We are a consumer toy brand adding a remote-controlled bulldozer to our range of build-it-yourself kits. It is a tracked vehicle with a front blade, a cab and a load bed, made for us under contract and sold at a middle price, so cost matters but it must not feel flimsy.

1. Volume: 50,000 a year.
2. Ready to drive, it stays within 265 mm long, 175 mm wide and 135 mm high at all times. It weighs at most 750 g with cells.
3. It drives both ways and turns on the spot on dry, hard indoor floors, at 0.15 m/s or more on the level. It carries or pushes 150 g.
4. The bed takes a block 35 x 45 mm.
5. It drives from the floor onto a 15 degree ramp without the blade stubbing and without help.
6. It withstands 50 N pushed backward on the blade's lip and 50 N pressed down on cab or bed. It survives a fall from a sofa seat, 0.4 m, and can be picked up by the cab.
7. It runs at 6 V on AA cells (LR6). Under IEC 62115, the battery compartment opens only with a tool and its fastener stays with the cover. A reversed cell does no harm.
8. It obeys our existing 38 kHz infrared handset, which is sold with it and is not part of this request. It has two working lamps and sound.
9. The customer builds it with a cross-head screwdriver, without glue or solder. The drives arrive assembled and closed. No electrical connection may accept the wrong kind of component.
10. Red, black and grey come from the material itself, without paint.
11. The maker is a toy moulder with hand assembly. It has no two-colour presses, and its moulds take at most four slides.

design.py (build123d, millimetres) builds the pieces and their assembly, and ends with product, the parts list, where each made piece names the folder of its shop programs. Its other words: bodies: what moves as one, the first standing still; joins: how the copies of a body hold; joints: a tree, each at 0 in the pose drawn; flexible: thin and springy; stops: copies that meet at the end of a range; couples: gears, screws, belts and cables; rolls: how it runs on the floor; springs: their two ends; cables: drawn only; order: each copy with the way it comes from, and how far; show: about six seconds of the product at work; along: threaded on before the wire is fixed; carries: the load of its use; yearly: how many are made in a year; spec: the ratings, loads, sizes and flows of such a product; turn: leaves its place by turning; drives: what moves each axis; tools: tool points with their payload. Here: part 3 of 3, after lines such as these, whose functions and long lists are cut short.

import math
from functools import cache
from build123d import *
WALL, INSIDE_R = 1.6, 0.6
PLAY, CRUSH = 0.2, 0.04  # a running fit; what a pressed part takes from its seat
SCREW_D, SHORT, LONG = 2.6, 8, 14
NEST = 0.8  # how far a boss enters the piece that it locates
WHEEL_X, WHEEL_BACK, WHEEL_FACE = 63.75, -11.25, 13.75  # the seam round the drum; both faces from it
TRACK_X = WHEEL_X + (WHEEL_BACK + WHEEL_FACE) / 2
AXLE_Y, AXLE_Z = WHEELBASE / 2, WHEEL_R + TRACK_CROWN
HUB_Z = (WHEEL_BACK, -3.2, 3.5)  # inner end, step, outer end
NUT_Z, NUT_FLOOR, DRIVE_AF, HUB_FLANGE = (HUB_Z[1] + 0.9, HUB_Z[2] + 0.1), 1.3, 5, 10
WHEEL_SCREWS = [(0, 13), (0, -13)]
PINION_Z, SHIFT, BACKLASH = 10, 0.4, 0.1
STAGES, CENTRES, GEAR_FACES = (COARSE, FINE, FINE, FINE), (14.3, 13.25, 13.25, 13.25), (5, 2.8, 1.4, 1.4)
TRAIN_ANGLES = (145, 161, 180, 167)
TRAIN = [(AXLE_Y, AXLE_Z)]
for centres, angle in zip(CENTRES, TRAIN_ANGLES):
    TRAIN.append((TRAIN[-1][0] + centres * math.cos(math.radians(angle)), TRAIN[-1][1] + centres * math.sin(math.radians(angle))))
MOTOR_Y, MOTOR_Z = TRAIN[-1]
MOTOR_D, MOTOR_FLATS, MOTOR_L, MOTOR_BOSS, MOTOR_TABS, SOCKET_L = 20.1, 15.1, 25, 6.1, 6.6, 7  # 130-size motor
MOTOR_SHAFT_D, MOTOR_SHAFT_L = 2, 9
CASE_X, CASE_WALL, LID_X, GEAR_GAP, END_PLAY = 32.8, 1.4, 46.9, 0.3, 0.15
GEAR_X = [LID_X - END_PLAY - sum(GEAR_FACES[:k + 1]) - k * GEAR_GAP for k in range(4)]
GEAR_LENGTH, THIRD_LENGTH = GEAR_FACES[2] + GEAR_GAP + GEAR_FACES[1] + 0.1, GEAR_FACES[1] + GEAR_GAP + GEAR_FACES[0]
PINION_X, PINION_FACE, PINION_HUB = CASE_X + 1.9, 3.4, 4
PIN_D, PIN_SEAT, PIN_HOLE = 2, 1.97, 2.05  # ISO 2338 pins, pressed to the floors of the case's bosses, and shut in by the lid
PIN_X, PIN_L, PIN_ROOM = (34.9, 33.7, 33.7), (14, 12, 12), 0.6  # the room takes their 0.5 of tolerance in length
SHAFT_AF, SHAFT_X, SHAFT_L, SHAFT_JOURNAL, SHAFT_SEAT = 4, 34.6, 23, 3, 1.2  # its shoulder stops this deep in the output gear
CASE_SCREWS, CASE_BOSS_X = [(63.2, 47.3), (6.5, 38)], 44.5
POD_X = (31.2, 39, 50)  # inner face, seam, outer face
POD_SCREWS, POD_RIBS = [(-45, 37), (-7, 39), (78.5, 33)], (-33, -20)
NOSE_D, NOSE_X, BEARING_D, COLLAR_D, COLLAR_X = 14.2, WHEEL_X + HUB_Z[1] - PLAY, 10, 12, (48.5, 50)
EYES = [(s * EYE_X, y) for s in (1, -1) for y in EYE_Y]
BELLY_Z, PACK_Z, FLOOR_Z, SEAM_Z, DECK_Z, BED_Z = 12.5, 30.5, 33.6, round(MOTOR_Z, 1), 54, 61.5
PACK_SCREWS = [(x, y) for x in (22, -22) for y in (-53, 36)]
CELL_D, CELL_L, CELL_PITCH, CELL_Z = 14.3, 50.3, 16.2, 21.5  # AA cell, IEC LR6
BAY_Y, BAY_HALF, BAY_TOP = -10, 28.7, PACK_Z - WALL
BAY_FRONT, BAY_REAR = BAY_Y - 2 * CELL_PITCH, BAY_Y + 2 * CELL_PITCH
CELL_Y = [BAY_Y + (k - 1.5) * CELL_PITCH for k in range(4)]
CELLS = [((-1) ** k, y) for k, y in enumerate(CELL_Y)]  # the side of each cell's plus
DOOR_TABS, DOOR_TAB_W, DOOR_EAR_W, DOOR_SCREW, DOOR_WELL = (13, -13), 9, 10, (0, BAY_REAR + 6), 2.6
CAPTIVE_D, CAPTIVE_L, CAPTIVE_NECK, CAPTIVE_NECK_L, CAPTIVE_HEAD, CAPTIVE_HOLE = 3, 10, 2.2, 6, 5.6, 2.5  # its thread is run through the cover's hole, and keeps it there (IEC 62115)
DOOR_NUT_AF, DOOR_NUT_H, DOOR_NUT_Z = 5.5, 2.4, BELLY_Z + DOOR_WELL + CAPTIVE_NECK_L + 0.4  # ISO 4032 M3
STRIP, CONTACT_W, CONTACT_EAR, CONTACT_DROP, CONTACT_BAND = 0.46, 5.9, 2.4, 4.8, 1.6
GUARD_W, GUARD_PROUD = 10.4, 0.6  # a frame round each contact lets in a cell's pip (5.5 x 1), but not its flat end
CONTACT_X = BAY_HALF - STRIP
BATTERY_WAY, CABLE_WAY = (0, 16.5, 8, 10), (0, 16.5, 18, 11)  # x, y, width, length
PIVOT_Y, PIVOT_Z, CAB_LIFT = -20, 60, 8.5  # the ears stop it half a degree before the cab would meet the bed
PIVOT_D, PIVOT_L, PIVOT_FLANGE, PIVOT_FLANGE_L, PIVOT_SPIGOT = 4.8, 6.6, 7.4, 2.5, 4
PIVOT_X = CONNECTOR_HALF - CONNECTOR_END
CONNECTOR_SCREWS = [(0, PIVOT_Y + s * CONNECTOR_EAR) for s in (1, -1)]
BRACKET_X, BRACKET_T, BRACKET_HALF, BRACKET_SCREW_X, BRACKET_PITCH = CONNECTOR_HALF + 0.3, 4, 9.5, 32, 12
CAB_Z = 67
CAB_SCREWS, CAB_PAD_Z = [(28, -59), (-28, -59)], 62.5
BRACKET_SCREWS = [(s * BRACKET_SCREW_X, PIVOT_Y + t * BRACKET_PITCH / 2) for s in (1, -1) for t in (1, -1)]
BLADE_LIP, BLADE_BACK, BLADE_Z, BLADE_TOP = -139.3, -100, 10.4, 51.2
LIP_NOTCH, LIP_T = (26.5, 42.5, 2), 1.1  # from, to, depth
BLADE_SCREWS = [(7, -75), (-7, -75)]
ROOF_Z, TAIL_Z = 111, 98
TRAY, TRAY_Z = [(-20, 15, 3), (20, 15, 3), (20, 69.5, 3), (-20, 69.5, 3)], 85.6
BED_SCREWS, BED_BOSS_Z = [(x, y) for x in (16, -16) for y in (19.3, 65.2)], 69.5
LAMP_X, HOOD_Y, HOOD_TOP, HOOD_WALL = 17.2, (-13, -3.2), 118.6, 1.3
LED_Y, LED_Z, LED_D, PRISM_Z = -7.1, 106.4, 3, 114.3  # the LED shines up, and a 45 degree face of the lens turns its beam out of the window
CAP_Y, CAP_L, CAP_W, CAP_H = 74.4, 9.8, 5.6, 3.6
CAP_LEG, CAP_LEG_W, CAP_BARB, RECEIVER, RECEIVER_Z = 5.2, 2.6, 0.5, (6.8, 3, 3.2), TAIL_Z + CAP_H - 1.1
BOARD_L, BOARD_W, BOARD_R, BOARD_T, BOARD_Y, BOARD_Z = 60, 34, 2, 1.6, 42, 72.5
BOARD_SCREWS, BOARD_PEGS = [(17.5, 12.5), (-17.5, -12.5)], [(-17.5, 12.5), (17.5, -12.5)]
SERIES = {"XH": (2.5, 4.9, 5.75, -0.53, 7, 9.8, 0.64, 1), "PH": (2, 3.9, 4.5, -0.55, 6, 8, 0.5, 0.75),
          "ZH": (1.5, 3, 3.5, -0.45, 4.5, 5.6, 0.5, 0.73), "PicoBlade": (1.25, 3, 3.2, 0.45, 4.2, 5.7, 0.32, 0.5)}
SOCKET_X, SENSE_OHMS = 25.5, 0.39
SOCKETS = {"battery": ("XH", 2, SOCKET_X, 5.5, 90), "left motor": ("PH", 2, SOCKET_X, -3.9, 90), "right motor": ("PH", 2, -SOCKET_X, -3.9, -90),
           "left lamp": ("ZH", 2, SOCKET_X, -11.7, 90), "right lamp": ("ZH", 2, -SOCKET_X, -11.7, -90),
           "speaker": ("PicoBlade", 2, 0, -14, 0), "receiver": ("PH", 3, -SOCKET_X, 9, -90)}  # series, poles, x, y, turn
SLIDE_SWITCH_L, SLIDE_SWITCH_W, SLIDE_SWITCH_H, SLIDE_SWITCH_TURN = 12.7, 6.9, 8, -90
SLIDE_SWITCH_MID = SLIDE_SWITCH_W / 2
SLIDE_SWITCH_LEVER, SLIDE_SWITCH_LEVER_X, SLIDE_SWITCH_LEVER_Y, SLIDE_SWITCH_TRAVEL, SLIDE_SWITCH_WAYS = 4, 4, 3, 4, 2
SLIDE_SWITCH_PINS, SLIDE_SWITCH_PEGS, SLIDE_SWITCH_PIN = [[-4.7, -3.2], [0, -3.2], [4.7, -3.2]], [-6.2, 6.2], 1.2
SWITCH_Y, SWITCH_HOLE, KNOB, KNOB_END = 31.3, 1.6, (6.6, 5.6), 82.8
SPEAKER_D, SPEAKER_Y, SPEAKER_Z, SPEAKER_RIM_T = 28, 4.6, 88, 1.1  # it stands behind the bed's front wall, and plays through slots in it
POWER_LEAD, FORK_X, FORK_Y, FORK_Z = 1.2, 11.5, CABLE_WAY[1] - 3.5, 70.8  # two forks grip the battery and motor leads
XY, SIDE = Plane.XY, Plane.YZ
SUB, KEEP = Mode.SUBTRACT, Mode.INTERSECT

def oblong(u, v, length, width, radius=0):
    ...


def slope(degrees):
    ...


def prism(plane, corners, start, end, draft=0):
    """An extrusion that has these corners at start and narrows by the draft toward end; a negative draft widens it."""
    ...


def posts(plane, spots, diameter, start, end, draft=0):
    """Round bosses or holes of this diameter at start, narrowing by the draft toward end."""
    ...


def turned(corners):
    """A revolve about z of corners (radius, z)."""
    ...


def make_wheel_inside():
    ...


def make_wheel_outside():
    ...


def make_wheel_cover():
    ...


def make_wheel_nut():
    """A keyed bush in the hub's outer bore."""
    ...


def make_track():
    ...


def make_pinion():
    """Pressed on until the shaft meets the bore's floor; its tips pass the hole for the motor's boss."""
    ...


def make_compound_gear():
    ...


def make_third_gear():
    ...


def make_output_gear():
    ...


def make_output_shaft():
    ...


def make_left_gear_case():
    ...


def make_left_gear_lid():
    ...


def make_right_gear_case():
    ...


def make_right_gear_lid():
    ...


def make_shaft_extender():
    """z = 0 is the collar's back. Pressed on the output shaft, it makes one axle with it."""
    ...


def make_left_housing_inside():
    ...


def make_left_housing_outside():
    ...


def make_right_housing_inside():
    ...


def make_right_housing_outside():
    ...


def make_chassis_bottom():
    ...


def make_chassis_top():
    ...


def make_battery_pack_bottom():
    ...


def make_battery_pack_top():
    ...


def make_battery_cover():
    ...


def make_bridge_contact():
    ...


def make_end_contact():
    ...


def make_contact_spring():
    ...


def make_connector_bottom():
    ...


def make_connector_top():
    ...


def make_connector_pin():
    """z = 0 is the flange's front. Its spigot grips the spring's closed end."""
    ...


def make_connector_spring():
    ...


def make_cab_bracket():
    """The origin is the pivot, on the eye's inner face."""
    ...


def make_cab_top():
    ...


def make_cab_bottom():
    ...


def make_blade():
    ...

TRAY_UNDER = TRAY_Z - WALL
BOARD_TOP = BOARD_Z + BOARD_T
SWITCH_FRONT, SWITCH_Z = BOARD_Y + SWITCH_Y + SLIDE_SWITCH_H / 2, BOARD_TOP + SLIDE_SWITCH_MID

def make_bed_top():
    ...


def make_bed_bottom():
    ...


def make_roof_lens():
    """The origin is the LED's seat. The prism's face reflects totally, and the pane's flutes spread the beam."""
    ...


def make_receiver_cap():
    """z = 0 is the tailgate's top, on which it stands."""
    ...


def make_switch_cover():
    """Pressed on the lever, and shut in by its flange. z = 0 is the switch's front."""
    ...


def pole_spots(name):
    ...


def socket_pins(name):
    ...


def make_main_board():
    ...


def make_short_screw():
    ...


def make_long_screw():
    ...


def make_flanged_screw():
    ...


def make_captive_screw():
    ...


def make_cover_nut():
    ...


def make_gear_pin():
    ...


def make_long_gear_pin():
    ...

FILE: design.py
def make_motor():
    with BuildPart() as motor:
        for shrink, start, end in ((0, 0, 5 - MOTOR_L), (1, 5 - MOTOR_L, -MOTOR_L)):  # steel can, plastic end cap
            with BuildSketch(XY.offset(start)):
                Circle((MOTOR_D - shrink) / 2)
                Rectangle(MOTOR_D + 1, MOTOR_FLATS - shrink, mode=KEEP)
            extrude(amount=end - start)
        fillet(motor.faces().sort_by(Axis.Z)[-1].edges(), 0.9)
        add(posts(XY, [(0, 0)], MOTOR_BOSS, -MOTOR_L - 1.5, 1.6))
        Cylinder(1.02, 5.2, mode=SUB)
        add([prism(XY, oblong(s * MOTOR_TABS, 0, 0.4, 2), -MOTOR_L, -MOTOR_L - 3) for s in (1, -1)])
    return motor.part


def make_motor_shaft():
    with BuildPart() as shaft:
        add(posts(XY, [(0, 0)], MOTOR_SHAFT_D, -2.5, MOTOR_SHAFT_L))
        chamfer(shaft.edges().group_by(Axis.Z)[-1], 0.2)
    return shaft.part


def make_motor_capacitor():
    """A ceramic disc whose legs reach the motor's tabs."""
    with BuildPart() as capacitor:
        Cylinder(2.4, 1.8)
        fillet(capacitor.edges().filter_by(GeomType.CIRCLE), 0.7)
        Cylinder(0.25, 2 * MOTOR_TABS - 0.4, rotation=(0, 90, 0))
    return capacitor.part


def make_cell():
    with BuildPart() as cell:
        add(turned([(0, 0), (6.75, 0), (CELL_D / 2, 0.5), (CELL_D / 2, 48.6), (6.75, 49.1), (2.55, 49.1), (2.55, CELL_L), (0, CELL_L)]))
    return cell.part


def make_led():
    with BuildPart() as led:
        add(turned([(0, 0), (1.9, 0), (1.9, 1), (LED_D / 2, 1), (LED_D / 2, 5.2, 1.45), (0, 5.2)]))
        add([prism(XY, oblong(x, 0, 0.5, 0.5), 0, -3) for x in (1.25, -1.25)])
    return led.part


def make_receiver():
    with BuildPart() as receiver:
        Box(*RECEIVER, align=(Align.CENTER, Align.CENTER, Align.MAX))
        chamfer(receiver.edges().group_by(Axis.Z)[-1], 0.6)
        add([prism(XY, oblong(x, 0, 0.5, 0.4), -RECEIVER[2], -RECEIVER[2] - 4) for x in (-2, 0, 2)])
    return receiver.part


def make_speaker_basket():
    rim = SPEAKER_D / 2
    with BuildPart() as basket:
        add(turned([(0, -2.6), (11, -2.6), (11.2, -0.6), (12, -0.6), (12, 0), (rim, 0), (rim, -SPEAKER_RIM_T), (11.7, -SPEAKER_RIM_T), (11.4, -3.1), (6.75, -3.1), (6.75, -5, 0.5), (0, -5)]))
        with PolarLocations(8.9, 5, 60, 300):
            Cylinder(1.1, 8, mode=SUB)
        with Locations((8.9, 0, -3.4)):
            Box(3.6, 5.1, 0.6)  # solder pads
    return basket.part


def make_speaker_cone():
    with BuildPart() as cone:
        add(turned([(0, -0.8), (3, -1.1), (4.9, -2), (9.3, -0.6), (11.98, -0.6), (11.98, -0.35), (9.3, -0.35), (4.9, -1.72), (3, -0.85), (0, -0.55)]))
    return cone.part


def make_slide_switch_body():
    run = SLIDE_SWITCH_TRAVEL * (SLIDE_SWITCH_WAYS - 1)
    with BuildPart() as body:
        with Locations(Location((0, 0, SLIDE_SWITCH_MID), (SLIDE_SWITCH_TURN, 0, 0))):
            Box(SLIDE_SWITCH_L - 0.4, SLIDE_SWITCH_W - 0.4, SLIDE_SWITCH_H)  # base
            with Locations((0, 0, 0.4)):
                Box(SLIDE_SWITCH_L, SLIDE_SWITCH_W, SLIDE_SWITCH_H - 0.8)  # steel frame folded round it
            with Locations((0, 0, SLIDE_SWITCH_H / 2)):
                Box(SLIDE_SWITCH_LEVER_X + run + 0.2, SLIDE_SWITCH_LEVER_Y + 0.2, 2, mode=Mode.SUBTRACT)
        with Locations(*[(x, y, -1.2) for x, y in SLIDE_SWITCH_PINS]):
            Box(SLIDE_SWITCH_PIN, 0.4, 4)
        for x in SLIDE_SWITCH_PEGS:
            with Locations((x, 0, -1)):
                Box(0.3, 1.1, 4)
    return body.part


def make_slide_switch_lever():
    with BuildPart() as lever:
        with Locations(Location((-SLIDE_SWITCH_TRAVEL * (SLIDE_SWITCH_WAYS - 1) / 2, 0, SLIDE_SWITCH_MID), (SLIDE_SWITCH_TURN, 0, 0))):
            with Locations((0, 0, SLIDE_SWITCH_H / 2 - 0.95)):
                Box(SLIDE_SWITCH_LEVER_X, SLIDE_SWITCH_LEVER_Y, SLIDE_SWITCH_LEVER + 0.95, align=(Align.CENTER, Align.CENTER, Align.MIN))
    return lever.part


def socket(name):
    _, beyond, depth, offset, height, _, pin, _ = SERIES[SOCKETS[name][0]]
    length = 2 * pole_spots(name)[-1][0] + beyond
    with BuildPart() as shroud:
        add(prism(XY, oblong(0, offset, length, depth), 0, height))
        add([prism(XY, oblong(0, offset, length - 1, depth - 1), 1.5, height), prism(XY, oblong(0, offset + depth / 2 - 0.25, 1.2, 1), 2, height)], mode=SUB)  # with its keyway
        add(posts(XY, pole_spots(name), pin, -3.2, height - 1))
    return shroud.part


def plug(name):
    _, beyond, depth, offset, height, mated, pin, _ = SERIES[SOCKETS[name][0]]
    length = 2 * pole_spots(name)[-1][0] + beyond
    with BuildPart() as housing:
        add(prism(XY, oblong(0, offset, length - 1, depth - 1), 1.5, height))
        add([prism(XY, oblong(0, offset, length - 0.1, depth), height, mated), prism(XY, oblong(0, offset + depth / 2 - 0.3, 1, 0.6), 2.4, height)])
        add(posts(XY, pole_spots(name), pin, 1.5, height - 0.8), mode=SUB)
    return housing.part


def make_socket():
    return socket("left motor")


def make_plug():
    return plug("left motor")


def make_battery_socket():
    return socket("battery")


def make_battery_plug():
    return plug("battery")


def make_lamp_socket():
    return socket("left lamp")


def make_lamp_plug():
    return plug("left lamp")


def make_speaker_socket():
    return socket("speaker")


def make_speaker_plug():
    return plug("speaker")


def make_receiver_socket():
    return socket("receiver")


def make_receiver_plug():
    return plug("receiver")


# ---------------------------------------------------------------- places

SIDES = {"left": 1, "right": -1}
WHEELS = [(side, y) for y in (AXLE_Y, -AXLE_Y) for side in SIDES.values()]  # driven left, driven right, idle left, idle right
UPSIDE_DOWN = Rot(180, 0, 0)


def on_axle(side, x, spot, turn=0):
    """A place whose z points out of that side of the vehicle; turn runs from +y toward +z."""
    return Plane((side * x, *spot), (0, 1, 0), (side, 0, 0)).location * Rot(0, 0, side * turn)


def on_socket(name):
    *_, x, y, turn = SOCKETS[name]
    return Pos(x, BOARD_Y + y, BOARD_TOP) * Rot(0, 0, turn)


def on_contact(side, y):
    return Plane((side * BAY_HALF, y, CELL_Z), (0, -side, 0), (-side, 0, 0)).location


GEAR_TURN = [0]  # each pinion's gap faces a tooth of the wheel before it
for angle, (_, teeth, _) in zip(TRAIN_ANGLES, STAGES):
    GEAR_TURN.append(angle + 180 - (0.5 - (angle - GEAR_TURN[-1]) * teeth / 360) % 1 * 360 / PINION_Z)

if __name__ == "__main__":
    short, long, flanged = make_short_screw(), make_long_screw(), make_flanged_screw()
    wheel_inside, wheel_outside, wheel_cover, wheel_nut, track = make_wheel_inside(), make_wheel_outside(), make_wheel_cover(), make_wheel_nut(), make_track()
    motor, motor_shaft, capacitor, gear_pin, long_pin = make_motor(), make_motor_shaft(), make_motor_capacitor(), make_gear_pin(), make_long_gear_pin()
    pinion, compound_gear, third_gear, output_gear, output_shaft, extender = make_pinion(), make_compound_gear(), make_third_gear(), make_output_gear(), make_output_shaft(), make_shaft_extender()
    cell, bridge_contact, end_contact, contact_spring = make_cell(), make_bridge_contact(), make_end_contact(), make_contact_spring()
    connector_pin, bracket, lens, led = make_connector_pin(), make_cab_bracket(), make_roof_lens(), make_led()
    motor_socket, motor_plug, lamp_socket, lamp_plug = make_socket(), make_plug(), make_lamp_socket(), make_lamp_plug()
    sides, here, pivot = list(SIDES.values()), Location(), Pos(0, PIVOT_Y, PIVOT_Z)
    switch_at, speaker_at = Pos(0, BOARD_Y + SWITCH_Y, BOARD_TOP), Plane((0, SPEAKER_Y, SPEAKER_Z), (0, 0, -1), (0, -1, 0)).location
    assembly = Compound(children=[
        here * make_chassis_bottom(),  # Chassis bottom-1
        here * make_chassis_top(),  # Chassis top-1
        here * make_battery_pack_bottom(),  # Battery pack bottom-1
        here * make_battery_pack_top(),  # Battery pack top-1
        here * make_battery_cover(),  # Battery cover-1
        *[on_contact(-side, y + CELL_PITCH / 2) * bridge_contact for side, y in CELLS[:3]],  # Bridge contact
        *[on_contact(1, y) * end_contact for y in CELL_Y[::3]],  # End contact
        *[on_axle(side, -CONTACT_X, (y, CELL_Z)) * contact_spring for side, y in CELLS],  # Contact spring
        *[on_axle(side, CONTACT_X - CELL_L, (y, CELL_Z)) * cell for side, y in CELLS],  # Cell
        here * make_left_housing_inside(),  # Left housing inside-1
        here * make_left_housing_outside(),  # Left housing outside-1
        here * make_right_housing_inside(),  # Right housing inside-1
        here * make_right_housing_outside(),  # Right housing outside-1
        here * make_left_gear_case(),  # Left gear case-1
        here * make_left_gear_lid(),  # Left gear lid-1
        here * make_right_gear_case(),  # Right gear case-1
        here * make_right_gear_lid(),  # Right gear lid-1

        *[on_axle(side, CASE_X, TRAIN[4]) * motor for side in sides],  # Motor
        *[on_axle(side, CASE_X, TRAIN[4]) * motor_shaft for side in sides],  # Motor shaft
        *[on_axle(side, CASE_X - MOTOR_L - 2.5, TRAIN[4]) * capacitor for side in sides],  # Motor capacitor
        *[on_axle(side, PINION_X, TRAIN[4], GEAR_TURN[4]) * pinion for side in sides],  # Pinion
        *[on_axle(side, PIN_X[k - 1], TRAIN[k]) * gear_pin for side in sides for k in (3, 2)],  # Gear pin
        *[on_axle(side, PIN_X[0], TRAIN[1]) * long_pin for side in sides],  # Long gear pin
        *[on_axle(side, GEAR_X[k], TRAIN[k], GEAR_TURN[k]) * compound_gear for side in sides for k in (3, 2)],  # Compound gear
        *[on_axle(side, GEAR_X[1], TRAIN[1], GEAR_TURN[1]) * third_gear for side in sides],  # Third gear
        *[on_axle(side, GEAR_X[0], TRAIN[0]) * output_gear for side in sides],  # Output gear
        *[on_axle(side, SHAFT_X, TRAIN[0]) * output_shaft for side in sides],  # Output shaft
        *[on_axle(side, COLLAR_X[0], TRAIN[0]) * extender for side in sides],  # Shaft extender
        *[on_axle(side, WHEEL_X, TRAIN[0]) * wheel_nut for side in sides],  # Wheel nut
        *[on_axle(side, WHEEL_X, (y, AXLE_Z)) * wheel_inside for side, y in WHEELS],  # Wheel inside
        *[on_axle(side, WHEEL_X, (y, AXLE_Z)) * wheel_outside for side, y in WHEELS],  # Wheel outside
        *[on_axle(side, WHEEL_X, (y, AXLE_Z)) * wheel_cover for side, y in WHEELS],  # Wheel cover
        *[on_axle(side, TRACK_X, (0, AXLE_Z)) * track for side in sides],  # Track
        pivot * make_connector_bottom(),  # Connector bottom-1
        pivot * make_connector_top(),  # Connector top-1
        *[on_axle(side, PIVOT_X, (PIVOT_Y, PIVOT_Z)) * connector_pin for side in sides],  # Connector pin
        on_axle(1, PIVOT_FLANGE_L - PIVOT_X, (PIVOT_Y, PIVOT_Z)) * make_connector_spring(),  # Connector spring-1
        here * make_cab_top(),  # Cab top-1
        here * make_cab_bottom(),  # Cab bottom-1
        *[pivot * Rot(0, 0, turn) * Pos(BRACKET_X, 0) * bracket for turn in (0, 180)],  # Cab bracket
        here * make_blade(),  # Blade-1
        here * make_bed_bottom(),  # Bed bottom-1
        here * make_bed_top(),  # Bed top-1
        *[Pos(side * LAMP_X, LED_Y, LED_Z) * lens for side in sides],  # Roof lens
        *[Pos(side * LAMP_X, LED_Y, LED_Z) * led for side in sides],  # LED
        Pos(0, CAP_Y, TAIL_Z) * make_receiver_cap(),  # Receiver cap-1
        Pos(0, CAP_Y, RECEIVER_Z) * make_receiver(),  # Infrared receiver-1
        speaker_at * make_speaker_basket(),  # Speaker basket-1
        speaker_at * make_speaker_cone(),  # Speaker cone-1
        Pos(0, BOARD_Y, BOARD_Z) * make_main_board(),  # Main board-1
        switch_at * make_slide_switch_body(),  # Power switch-1
        switch_at * make_slide_switch_lever(),  # Switch lever-1
        Pos(-SLIDE_SWITCH_TRAVEL / 2, SWITCH_FRONT, SWITCH_Z) * Rot(SLIDE_SWITCH_TURN, 0, 0) * make_switch_cover(),  # Switch cover-1
        *[on_socket(f"{name} motor") * motor_socket for name in SIDES],  # Socket
        *[on_socket(f"{name} motor") * motor_plug for name in SIDES],  # Plug
        *[on_socket(f"{name} lamp") * lamp_socket for name in SIDES],  # Lamp socket
        *[on_socket(f"{name} lamp") * lamp_plug for name in SIDES],  # Lamp plug
        on_socket("battery") * make_battery_socket(),  # Battery socket-1
        on_socket("battery") * make_battery_plug(),  # Battery plug-1
        on_socket("speaker") * make_speaker_socket(),  # Speaker socket-1
        on_socket("speaker") * make_speaker_plug(),  # Speaker plug-1
        on_socket("receiver") * make_receiver_socket(),  # Receiver socket-1
        on_socket("receiver") * make_receiver_plug(),  # Receiver plug-1
        *[on_axle(side, CASE_BOSS_X + CASE_WALL, spot) * short for side in sides for spot in CASE_SCREWS],  # Gearbox screw
        *[on_axle(side, POD_X[1] + NEST + WALL, spot) * short for side in sides for spot in POD_SCREWS],  # Housing screw
        *[on_axle(side, WHEEL_X, (y, AXLE_Z)) * Pos(*spot, WALL + NEST) * short for side, y in WHEELS for spot in WHEEL_SCREWS],  # Wheel screw
        *[on_axle(side, WHEEL_X + NUT_Z[1], TRAIN[0]) * short for side in sides],  # Hub screw
        *[on_axle(side, WHEEL_X + HUB_Z[2] + PLAY, (-AXLE_Y, AXLE_Z)) * flanged for side in sides],  # Flanged screw
        *[Pos(*spot, FLOOR_Z + WALL + NEST) * long for spot in PACK_SCREWS],  # Pack screw
        Pos(*DOOR_SCREW, BELLY_Z + DOOR_WELL) * UPSIDE_DOWN * make_captive_screw(),  # Cover screw-1
        Pos(*DOOR_SCREW, DOOR_NUT_Z) * make_cover_nut(),  # Cover nut-1
        *[Pos(*spot, SEAM_Z + WALL) * short for spot in EYES],  # Chassis screw
        *[Pos(*spot, PIVOT_Z + WALL + NEST) * short for spot in CONNECTOR_SCREWS],  # Connector screw
        *[Pos(*spot, CAB_PAD_Z) * UPSIDE_DOWN * short for spot in CAB_SCREWS],  # Cab screw
        *[Pos(*spot, CAB_Z - WALL) * UPSIDE_DOWN * short for spot in BRACKET_SCREWS],  # Bracket screw
        *[Pos(*spot, BLADE_TOP - WALL - NEST) * UPSIDE_DOWN * long for spot in BLADE_SCREWS],  # Blade screw
        *[Pos(x, BOARD_Y + y, BOARD_TOP) * short for x, y in BOARD_SCREWS],  # Board screw
        *[Pos(*spot, BED_BOSS_Z + WALL) * short for spot in BED_SCREWS],  # Bed screw
    ])


# ---------------------------------------------------------------- leads

def lead(colour, diameter, corners):
    """An insulated wire along these corners, bent at a little over three diameters."""
    spots = [Vector(c) for c in corners]
    ways = [(b - a).normalized() for a, b in zip(spots, spots[1:])]
    through = [(spots[0], ways[0])]
    for at, before, after in zip(spots[1:], ways, ways[1:]):
        reach = max(3.4 * diameter * slope(before.get_angle(after) / 2), 1.2)
        through += [(at - before * reach, before), (at + after * reach, after)]
    through.append((spots[-1], ways[-1]))
    return {"d": diameter, "finish": f"{colour} plastic", "through": [["frame", [round(v, 2) for v in at], [round(v, 3) for v in way]] for at, way in through]}


def into_plug(name, pole, height):
    x, y = socket_pins(name)[pole]
    return [(x, BOARD_Y + y, height), (x, BOARD_Y + y, BOARD_TOP + SERIES[SOCKETS[name][0]][5])]


def up_to_board(name, pole, x, layer, rank):
    """From the opening in the deck, out through a fork and back over the plugs."""
    side, level = math.copysign(1, SOCKETS[name][2]), FORK_Z + 0.7 + 1.5 * layer
    lane, last = side * (26.7 + 1.5 * rank), into_plug(name, pole, 86.4 + 1.25 * rank)
    return [(x, FORK_Y, BED_Z - 3), (x, FORK_Y, level), (lane, FORK_Y, level), (lane - side * (0, 0, 1.2, 1.85)[rank], BOARD_Y + SOCKETS[name][3] - 7.5, last[0][2]), *last]


def leads():
    """Those of the bed's top lie in loops, so that it lifts about 45 mm with its plugs in."""
    under_lid, wires = PACK_Z + CONTACT_BAND / 2, []
    runs = {"red": [(CONTACT_X, CELL_Y[0]), (-0.6, CELL_Y[0]), (-0.6, BATTERY_WAY[1])], "black": [(CONTACT_X, CELL_Y[3]), (1, CELL_Y[3])]}
    for pole, (colour, run) in enumerate(runs.items()):
        wires.append(lead(colour, POWER_LEAD, [*((x, y, under_lid) for x, y in run), (*run[-1], SEAM_Z - 3), *up_to_board("battery", pole, run[-1][0], 3 - pole, 2 + pole)]))
    for name, side in SIDES.items():
        for pole, colour in enumerate(("red", "black")):
            rank = pole if side > 0 else 1 - pole  # the lead to the rear pole lies over the other
            x, tab_y = side * (5.3 - 0.2 * rank), MOTOR_Y + (2 * rank - 1) * MOTOR_TABS
            wires.append(lead(colour, POWER_LEAD, [(x, tab_y, MOTOR_Z + 1), (x, tab_y, MOTOR_Z + 5), *up_to_board(f"{name} motor", pole, x - side * 1.4 * rank, rank, rank)]))
            x, up = side * LAMP_X + (2 * pole - 1) * 1.25, 1.1 * rank
            loop = [(side * (19 + up), 2, 99), (side * (20 + up), 7, 79 + up), (side * (31 - up), 7, 79 + up), (side * (28 - up), 8, 94 + up), (side * SOCKET_X, 19, 93 + up)]
            wires.append(lead(colour, 0.8, [(x, LED_Y, LED_Z - 3), (x, LED_Y, LED_Z - 5.6), *loop, *into_plug(f"{name} lamp", pole, 88 + up)]))
    for pole, colour in enumerate(("red", "black")):
        x, pads = 2.6 * pole - 1.3, SPEAKER_Z - 8.9
        wires.append(lead(colour, 0.8, [(x, SPEAKER_Y + 3.7, pads), (x, 14, pads), (x / 2, 21, TRAY_UNDER - 1), *into_plug("speaker", pole, TRAY_UNDER - 1)]))
    for pole, colour in enumerate(("yellow", "black", "red")):
        x, high, drop, low, lane, top = 2 * pole - 2, 88 - 1.2 * pole, pole - 14, 68 - 1.2 * pole, -24.6 - pole, 85.9 + pole
        loop = [(x, CAP_Y, high), (drop, CAP_Y, high), (drop, CAP_Y, low), (lane, CAP_Y, low), (lane, 68, top), (lane, 61, top)]
        wires.append(lead(colour, 0.8, [(x, CAP_Y, RECEIVER_Z - RECEIVER[2] - 4), *loop, *into_plug("receiver", pole, top)]))
    return wires


# ---------------------------------------------------------------- the product

def copies(piece, first, last=None):
    return [f"{piece}-{k}" for k in range(first, (last or first) + 1)]


def put(names, way, travel=30, **how):
    return {"put": names, "from": list(way), "travel": travel, **how}


def wheel_copies(n):
    return [f"Wheel inside-{n}", f"Wheel outside-{n}", f"Wheel cover-{n}", *copies("Wheel screw", 2 * n - 1, 2 * n)]


UP, DOWN, AXLE = (0, 0, 1), (0, 0, -1), [1, 0, 0]
PIN_SLIDE = PIVOT_X + PIVOT_L - BRACKET_X
STEPS = [teeth / PINION_Z for _, teeth, _ in STAGES]
RATIO = math.prod(STEPS)
GEAR_YIELD, MOTOR_RATED, MOTOR_STALL, MOTOR_RPM = 0.9 ** 4, 0.0007, 0.0036, 12500
IDLE_AMPS, STALL_AMPS = 0.1, 1
MOTOR_PEAK = MOTOR_STALL * (0.2 / SENSE_OHMS - IDLE_AMPS) / (STALL_AMPS - IDLE_AMPS)  # the driver chops at 0.2 V across its sense resistor
bodies = {"frame": [], "cab": ["Cab top-1", "Cab bottom-1", "Blade-1", *copies("Cab bracket", 1, 2), *copies("Cab screw", 1, 2), *copies("Bracket screw", 1, 4), *copies("Blade screw", 1, 2)],
          "switch": ["Switch lever-1", "Switch cover-1"]}
joints = [{"name": "blade lift", "type": "hinge", "on": "frame", "moves": "cab", "at": [0, PIVOT_Y, PIVOT_Z], "axis": [-1, 0, 0], "range": [0, CAB_LIFT], "holds_by": "load"},  # it floats: the foot of a ramp lifts the lip, and it falls back on the lower stop
          {"name": "power", "type": "slide", "on": "frame", "moves": "switch", "at": [0, SWITCH_FRONT, SWITCH_Z], "axis": [1, 0, 0], "range": [0, SLIDE_SWITCH_TRAVEL], "holds_by": ["Switch lever-1", "Power switch-1"]}]
joins, couples, drives, drive_groups, wheel_steps = [], [], [], [], []
for n, (name, side) in enumerate(SIDES.items(), 1):
    Name, out, inward = name.title(), (side, 0, 0), (-side, 0, 0)
    gears, pins = [*copies("Compound gear", 2 * n - 1, 2 * n), f"Third gear-{n}"], [*copies("Gear pin", 2 * n - 1, 2 * n), f"Long gear pin-{n}"]
    train = {f"{name} drive": [f"Output gear-{n}", f"Output shaft-{n}", f"Shaft extender-{n}", f"Wheel nut-{n}", f"Hub screw-{n}", *wheel_copies(n)],
             f"{name} third gear": gears[2:], f"{name} second gear": gears[1:2], f"{name} first gear": gears[:1], f"{name} rotor": [f"Pinion-{n}", f"Motor shaft-{n}"]}
    bodies |= {**train, f"{name} idler": wheel_copies(n + 2)}
    for body, spot, x in zip([*train, f"{name} idler"], [*TRAIN, (-AXLE_Y, AXLE_Z)], [NOSE_X - 5, *(x + GEAR_LENGTH / 2 for x in GEAR_X[1:]), CASE_X, WHEEL_X]):
        joints.append({"name": body, "type": "hinge", "on": "frame", "moves": body, "at": [side * x, *spot], "axis": AXLE})
    for slow, fast, step in zip(train, list(train)[1:], STEPS):
        couples.append({"follows": fast, "drive": slow, "ratio": -step, "between": [train[fast][0], train[slow][0]]})
    couples.append({"follows": f"{name} idler", "drive": f"{name} drive", "between": [f"Wheel inside-{n + 2}", f"Wheel inside-{n}"], "belt": f"Track-{n}"})
    drives.append({"joint": f"{name} drive", "by": [f"Motor-{n}", f"Motor shaft-{n}"], "rated": round(MOTOR_RATED * RATIO * GEAR_YIELD, 3), "peak": round(MOTOR_PEAK * RATIO * GEAR_YIELD, 2),
                   "speed": round(MOTOR_RPM * 6 / RATIO), "brake": False})  # without load, on fresh cells
    pressed = [(f"Pinion-{n}", f"Motor shaft-{n}"), (f"Output gear-{n}", f"Output shaft-{n}"), (f"Shaft extender-{n}", f"Output shaft-{n}"), *((part, f"{Name} gear case-1") for part in (f"Motor-{n}", *pins))]
    joins += [[*pair, "press"] for pair in pressed] + [[f"Motor capacitor-{n}", f"Motor-{n}", "solder"]]
    drive_groups += [
        {"group": f"{name} motor", "steps": [{"put": [f"Motor-{n}", f"Motor shaft-{n}"]}, put([f"Pinion-{n}"], out, 10), put([f"Motor capacitor-{n}"], inward, 10)]},  # an anvil backs the shaft while its rear end is bare
        {"group": f"{name} output", "steps": [{"put": [f"Output gear-{n}"]}, put([f"Output shaft-{n}"], out)]},
        {"group": f"{name} gearmotor", "steps": [
            {"put": [f"{Name} gear case-1"]}, put(pins, out), put([f"@{name} motor"], inward), *(put([gear], out) for gear in gears), put([f"@{name} output"], out),
            put([f"{Name} gear lid-1"], out), put(copies("Gearbox screw", 2 * n - 1, 2 * n), out), put([f"Shaft extender-{n}"], out)]},
        {"group": f"{name} housing", "steps": [
            {"put": [f"{Name} housing inside-1"]}, put([f"@{name} gearmotor"], out, 45), put([f"{Name} housing outside-1"], out, 35), put(copies("Housing screw", 3 * n - 2, 3 * n), out)]}]
    wheel_steps += [put([f"Wheel inside-{n}", f"Wheel inside-{n + 2}"], out), put([f"Wheel nut-{n}"], out), put([f"Hub screw-{n}", f"Flanged screw-{n}"], out),
                    put([f"Wheel outside-{n}", f"Wheel outside-{n + 2}"], out), put(wheel_copies(n)[3:] + wheel_copies(n + 2)[3:], out), put([f"Wheel cover-{n}", f"Wheel cover-{n + 2}"], out),
                    {"put": [f"Track-{n}"], "in_place": "wound"}]  # a closed belt, stretched over the wheels' flanges
CONTACTS = ["Bridge contact-1", "Bridge contact-2", "Bridge contact-3", "End contact-2"]  # each carries the spring of one cell
SOCKET_COPIES, PLUG_COPIES = ([*copies(part.title(), 1, 2), *copies(f"Lamp {part}", 1, 2), *(f"{use} {part}-1" for use in ("Battery", "Speaker", "Receiver"))] for part in ("socket", "plug"))
joins += [[f"Wheel cover-{n}", f"Wheel outside-{n}", "snap"] for n in range(1, 5)]
joins += [[f"Contact spring-{n}", contact, "solder"] for n, contact in enumerate(CONTACTS, 1)]
joins += [[part, "Main board-1", "solder"] for part in ["Power switch-1", *SOCKET_COPIES]]
joins += [[a, b, "press"] for a, b in zip(PLUG_COPIES, SOCKET_COPIES)]  # held by their contacts and friction lock, and pulled out by hand
joins += [join for n in (1, 2) for join in ([f"LED-{n}", f"Roof lens-{n}", "glue"], [f"Roof lens-{n}", "Bed top-1", "press"])]
joins += [["Receiver cap-1", "Bed top-1", "snap"], ["Infrared receiver-1", "Receiver cap-1", "glue"], ["Switch cover-1", "Switch lever-1", "press"]]

RED, BLACK = "#c8161c plastic", "#1c1c1e plastic"
MOULDED = {
    ("ABS", RED): ["Battery pack bottom", "Battery pack top", "Battery cover", "Wheel inside", "Wheel outside", "Cab top"],
    ("ABS", BLACK): ["Chassis bottom", "Chassis top", "Left housing inside", "Left housing outside", "Right housing inside", "Right housing outside", "Connector bottom", "Connector top", "Cab bottom", "Cab bracket", "Blade", "Bed bottom", "Bed top", "Switch cover"],
    ("ABS", "#b4b7ba plastic"): ["Wheel cover", "Left gear case", "Left gear lid", "Right gear case", "Right gear lid"],
    ("acetal (POM)", "white plastic"): ["Pinion", "Compound gear", "Third gear", "Output gear", "Shaft extender", "Wheel nut", "Connector pin"],
    ("PC", "clear"): ["Roof lens", "Receiver cap"],
    ("TPE", "black rubber"): ["Track"]}
MADE = {**MOULDED, ("steel DC01", "nickel"): ["Bridge contact", "End contact"], ("spring steel", "nickel"): ["Contact spring"], ("spring steel", "steel"): ["Connector spring"],
        ("free-cutting steel 11SMnPb30", "zinc steel"): ["Output shaft"], ("FR4", "green"): ["Main board"]}
MOTOR, SPEAKER, POWER_SWITCH = "small brushed DC motor 130, 6 V, 12500 rpm", "small loudspeaker 28 x 5, 8 ohm, 0.5 W", "right-angle slide switch SPDT 3 A, 12.7 x 6.9, 4 mm travel, lever 4"

product = {
    "name": "Tracked bulldozer robot kit",
    "yearly": 50000,
    "pieces": {
        **{name: {"folder": name.lower().replace(" ", "_"), "material": material, "finish": finish} for (material, finish), names in MADE.items() for name in names},
        **{f"{use} screw": {"bought": f"TAPPING {SCREW_D}x{SHORT}"} for use in ("Gearbox", "Housing", "Wheel", "Hub", "Chassis", "Connector", "Cab", "Bracket", "Board", "Bed")},
        **{f"{use} screw": {"bought": f"TAPPING {SCREW_D}x{LONG}"} for use in ("Pack", "Blade")},
        "Flanged screw": {"bought": f"flanged pan-head tapping screw {SCREW_D} x {SHORT}, flange {HUB_FLANGE}", "material": "steel", "finish": "zinc steel", "grams": 0.8,
                          "threads": [{"male": True, "d": SCREW_D, "pitch": -1.17, "from": [0, 0, 0], "to": [0, 0, -SHORT]}]},
        "Cover screw": {"bought": f"captive pan-head screw M{CAPTIVE_D} x {CAPTIVE_L}, neck {CAPTIVE_NECK} x {CAPTIVE_NECK_L}", "material": "steel", "finish": "zinc steel", "grams": 0.8,
                        "threads": [{"male": True, "d": CAPTIVE_D, "pitch": 0.5, "from": [0, 0, -CAPTIVE_NECK_L], "to": [0, 0, -CAPTIVE_L]}]},
        "Cover nut": {"bought": f"ISO4032 M{CAPTIVE_D}"},
        "Gear pin": {"bought": f"ISO2338 {PIN_D}x{PIN_L[1]}"},
        "Long gear pin": {"bought": f"ISO2338 {PIN_D}x{PIN_L[0]}"},
        "Cell": {"bought": "CELL AA", "grams": 23},
        "Motor": {"bought": MOTOR, "material": "steel", "finish": "zinc steel", "grams": 16.6},
        "Motor shaft": {"bought": MOTOR, "material": "steel", "finish": "steel", "grams": 0.27},
        "Motor capacitor": {"bought": "ceramic disc capacitor 100 nF 50 V, tinned legs", "material": "ceramic", "finish": "orange", "grams": 0.1},
        "LED": {"bought": "white LED 3 mm, 20 degrees, 20 mA, on a lead", "material": "epoxy", "finish": "white plastic", "grams": 0.15},
        "Infrared receiver": {"bought": "infrared receiver module 38 kHz, 3.3 V, top view, on a lead", "material": "epoxy", "finish": "grey plastic", "grams": 0.2},
        "Speaker basket": {"bought": SPEAKER, "material": "zinc steel", "finish": "zinc steel", "grams": 5.3},
        "Speaker cone": {"bought": SPEAKER, "material": "polyester film", "finish": "black", "grams": 0.16, "flexible": True},
        "Power switch": {"bought": POWER_SWITCH, "material": "zinc steel", "finish": "zinc steel", "grams": 1.54},
        "Switch lever": {"bought": POWER_SWITCH, "material": "pom", "finish": "black plastic", "grams": 0.3},
        "Socket": {"bought": "JST B2B-PH-K board header, 2 pins, 2 A", "material": "nylon", "finish": "white plastic", "grams": 0.15},
        "Plug": {"bought": "JST PHR-2 crimp plug, 2 A", "material": "nylon", "finish": "white plastic", "grams": 0.12},
        **{f"{use} {part}": {"bought": bought, "material": "nylon", "finish": "white plastic", "grams": grams} for use, part, bought, grams in (
            ("Battery", "socket", "JST B2B-XH-A board header, 2 pins, 3 A", 0.27), ("Battery", "plug", "JST XHP-2 crimp plug, 3 A", 0.25),
            ("Lamp", "socket", "JST B2B-ZR board header, 2 pins, 1 A", 0.07), ("Lamp", "plug", "JST ZHR-2 crimp plug, 1 A", 0.05),
            ("Speaker", "socket", "Molex PicoBlade 53047-0210 board header, 2 pins, 1 A", 0.06), ("Speaker", "plug", "Molex PicoBlade 51021-0200 crimp plug, 1 A", 0.05))},
        "Receiver socket": {"bought": "JST B3B-PH-K board header, 3 pins, 2 A", "material": "nylon", "finish": "white plastic", "grams": 0.2},
        "Receiver plug": {"bought": "JST PHR-3 crimp plug, 2 A", "material": "nylon", "finish": "white plastic", "grams": 0.16}},
    "bodies": bodies,
    "joins": joins,
    "joints": joints,
    "stops": [{"joint": "blade lift", "at": 0, "between": ["Cab bottom-1", "Chassis bottom-1"]}, {"joint": "blade lift", "at": CAB_LIFT, "between": ["Blade-1", "Chassis bottom-1"]},
              *({"joint": "power", "at": end, "between": ["Switch lever-1", "Power switch-1"]} for end in (0, SLIDE_SWITCH_TRAVEL))],
    "couples": couples,
    "drives": drives,
    "rolls": {"along": [0, -1, 0], "wheels": [[f"{name} drive", f"Wheel inside-{n}"] for n, name in enumerate(SIDES, 1)], "driven_by": "left drive"},
    "springs": [{"copy": "Connector spring-1", "from": ["frame", [PIVOT_FLANGE_L - PIVOT_X, PIVOT_Y, PIVOT_Z]], "to": ["frame", [PIVOT_X - PIVOT_FLANGE_L, PIVOT_Y, PIVOT_Z]]},
                *({"copy": f"Contact spring-{n}", "from": ["frame", [-side * CONTACT_X, y, CELL_Z]], "to": ["frame", [side * (CONTACT_X - CELL_L), y, CELL_Z]]} for n, (side, y) in enumerate(CELLS, 1))],
    "tools": [{"on": "Bed top-1", "at": [0, BOARD_Y, TRAY_Z], "payload_kg": 0.15}],
    "carries": [{"on": ["Bed top-1"], "newtons": 1.5}],
    # 6 V rail: four AA cells, 1.3 A at most; battery lead, J1, 1.5 A resettable fuse F1, reverse-cell MOSFETs Q3 and Q4, power switch SW1 (the only stop, it cuts everything).
    #   Left and right motor, 0.3 A at work: the interlocked bridges of U3 (1.5 A each), J2 and J3, motor leads. U3 limits each to 0.51 A,
    #   and the controller, which reads both sense resistors, shuts off a motor that has drawn 0.45 A for a second.
    #   Left and right roof LED, 11 mA each: Q2, J4 and J5, lamp leads. Speaker, 0.2 A: Q1, J6, speaker lead.
    # 3.3 V rail: regulator U1, 15 mA; controller U2, and the infrared receiver through J7 and its three-core lead. No brakes or encoders.
    "cables": leads(),
    # Each lead is soldered to its part and crimped to its plug beforehand, and is threaded up as the shells go on; the bed top's three plugs go in with it
    "order": [
        *drive_groups,
        *({"group": f"contact {n}", "steps": [{"put": [contact]}, put([f"Contact spring-{n}"], (side, 0, 0), 10)]} for n, (contact, (side, _)) in enumerate(zip(CONTACTS, CELLS), 1)),
        {"group": "spring bar", "steps": [{"put": ["Connector spring-1"]}, put(["Connector pin-1"], (1, 0, 0), 10), put(["Connector pin-2"], (-1, 0, 0), 10)]},  # the spigots grip the spring
        {"group": "cab", "steps": [
            {"put": ["Cab top-1"]}, put(["Cab bottom-1"], DOWN, 60), put(copies("Cab screw", 1, 2), DOWN), put(copies("Cab bracket", 1, 2), DOWN), put(copies("Bracket screw", 1, 4), DOWN)]},
        {"group": "board", "steps": [{"put": ["Main board-1"]}, put(SOCKET_COPIES, UP, 10), put(["Power switch-1", "Switch lever-1"], UP, 10), put(["Switch cover-1"], (0, 1, 0), 10)]},
        *({"group": f"lamp {n}", "steps": [{"put": [f"Roof lens-{n}"]}, put([f"LED-{n}"], DOWN, 10)]} for n in (1, 2)),
        {"group": "bed top", "steps": [
            {"put": ["Bed top-1"]}, put(["@lamp 1", "@lamp 2"], DOWN, 60), put(["Receiver cap-1"], UP, 15), put(["Infrared receiver-1"], DOWN, 45)]},
        {"put": ["Battery pack bottom-1"]},
        put(["End contact-1", *(f"@contact {n}" for n in range(1, 5))], UP), put(["Cover nut-1"], UP),
        put(["Battery pack top-1"], UP), put(["Chassis bottom-1"], UP), put(copies("Pack screw", 1, 4), UP),
        put(["@left housing", "@right housing"], UP, 40), put(["Chassis top-1"], UP), put(copies("Chassis screw", 1, 4), UP),
        put(["Connector bottom-1"], UP), put(["@spring bar"], UP), put(["Connector top-1"], UP), put(copies("Connector screw", 1, 2), UP),
        put(["@cab"], UP, 70, aside={"Connector pin-1": [-PIN_SLIDE, 0, 0], "Connector pin-2": [PIN_SLIDE, 0, 0]}),
        put(["Blade-1"], DOWN, 50), put(copies("Blade screw", 1, 2), DOWN, 45),
        put(["Bed bottom-1"], UP, 60), put(["@board"], UP, 50), put(copies("Board screw", 1, 2), UP, 50), put(["Speaker basket-1", "Speaker cone-1"], UP, 45), put(PLUG_COPIES, UP, 50),
        put(["@bed top"], UP, 60), put(copies("Bed screw", 1, 4), UP, 50),
        *wheel_steps,
        *({"put": [f"Cell-{n}"], "path": [[-side * (GUARD_PROUD + 0.1), 0, 0], [0, 0, -30]]} for n, (side, _) in enumerate(CELLS, 1)),  # over the ramp, against the spring
        {"put": ["Battery cover-1"], "turn": {"at": [0, BAY_FRONT - 2.1, BELLY_Z + WALL], "axis": [-1, 0, 0], "angle": 10}, "path": [[0, 5, -0.9], [0, 0, -20]]},
        put(["Cover screw-1"], DOWN)],
    "show": [{"light": True, "seconds": 0.6}, {"move": {"left drive": 400, "right drive": 400}, "seconds": 2.2}, {"move": {"blade lift": CAB_LIFT}, "seconds": 0.7},
             {"move": {"blade lift": 0}, "seconds": 0.6}, {"move": {"left drive": 0, "right drive": 0}, "seconds": 2}],
    "spec": {"size": [156.6, 230, 118.6], "grams": 580,
             "volts": 6, "watts": 3,
             "loads": [{"on": "Blade-1", "newtons": 50, "way": [0, 1, 0], "at": [0, BLADE_LIP, BLADE_Z + LIP_T]},  # all brief: a knock, and a hand that leans on cab or bed
                       {"on": "Cab top-1", "newtons": 50, "way": DOWN}, {"on": "Bed top-1", "newtons": 50, "way": DOWN, "at": [0, 0, ROOF_Z]}]}}
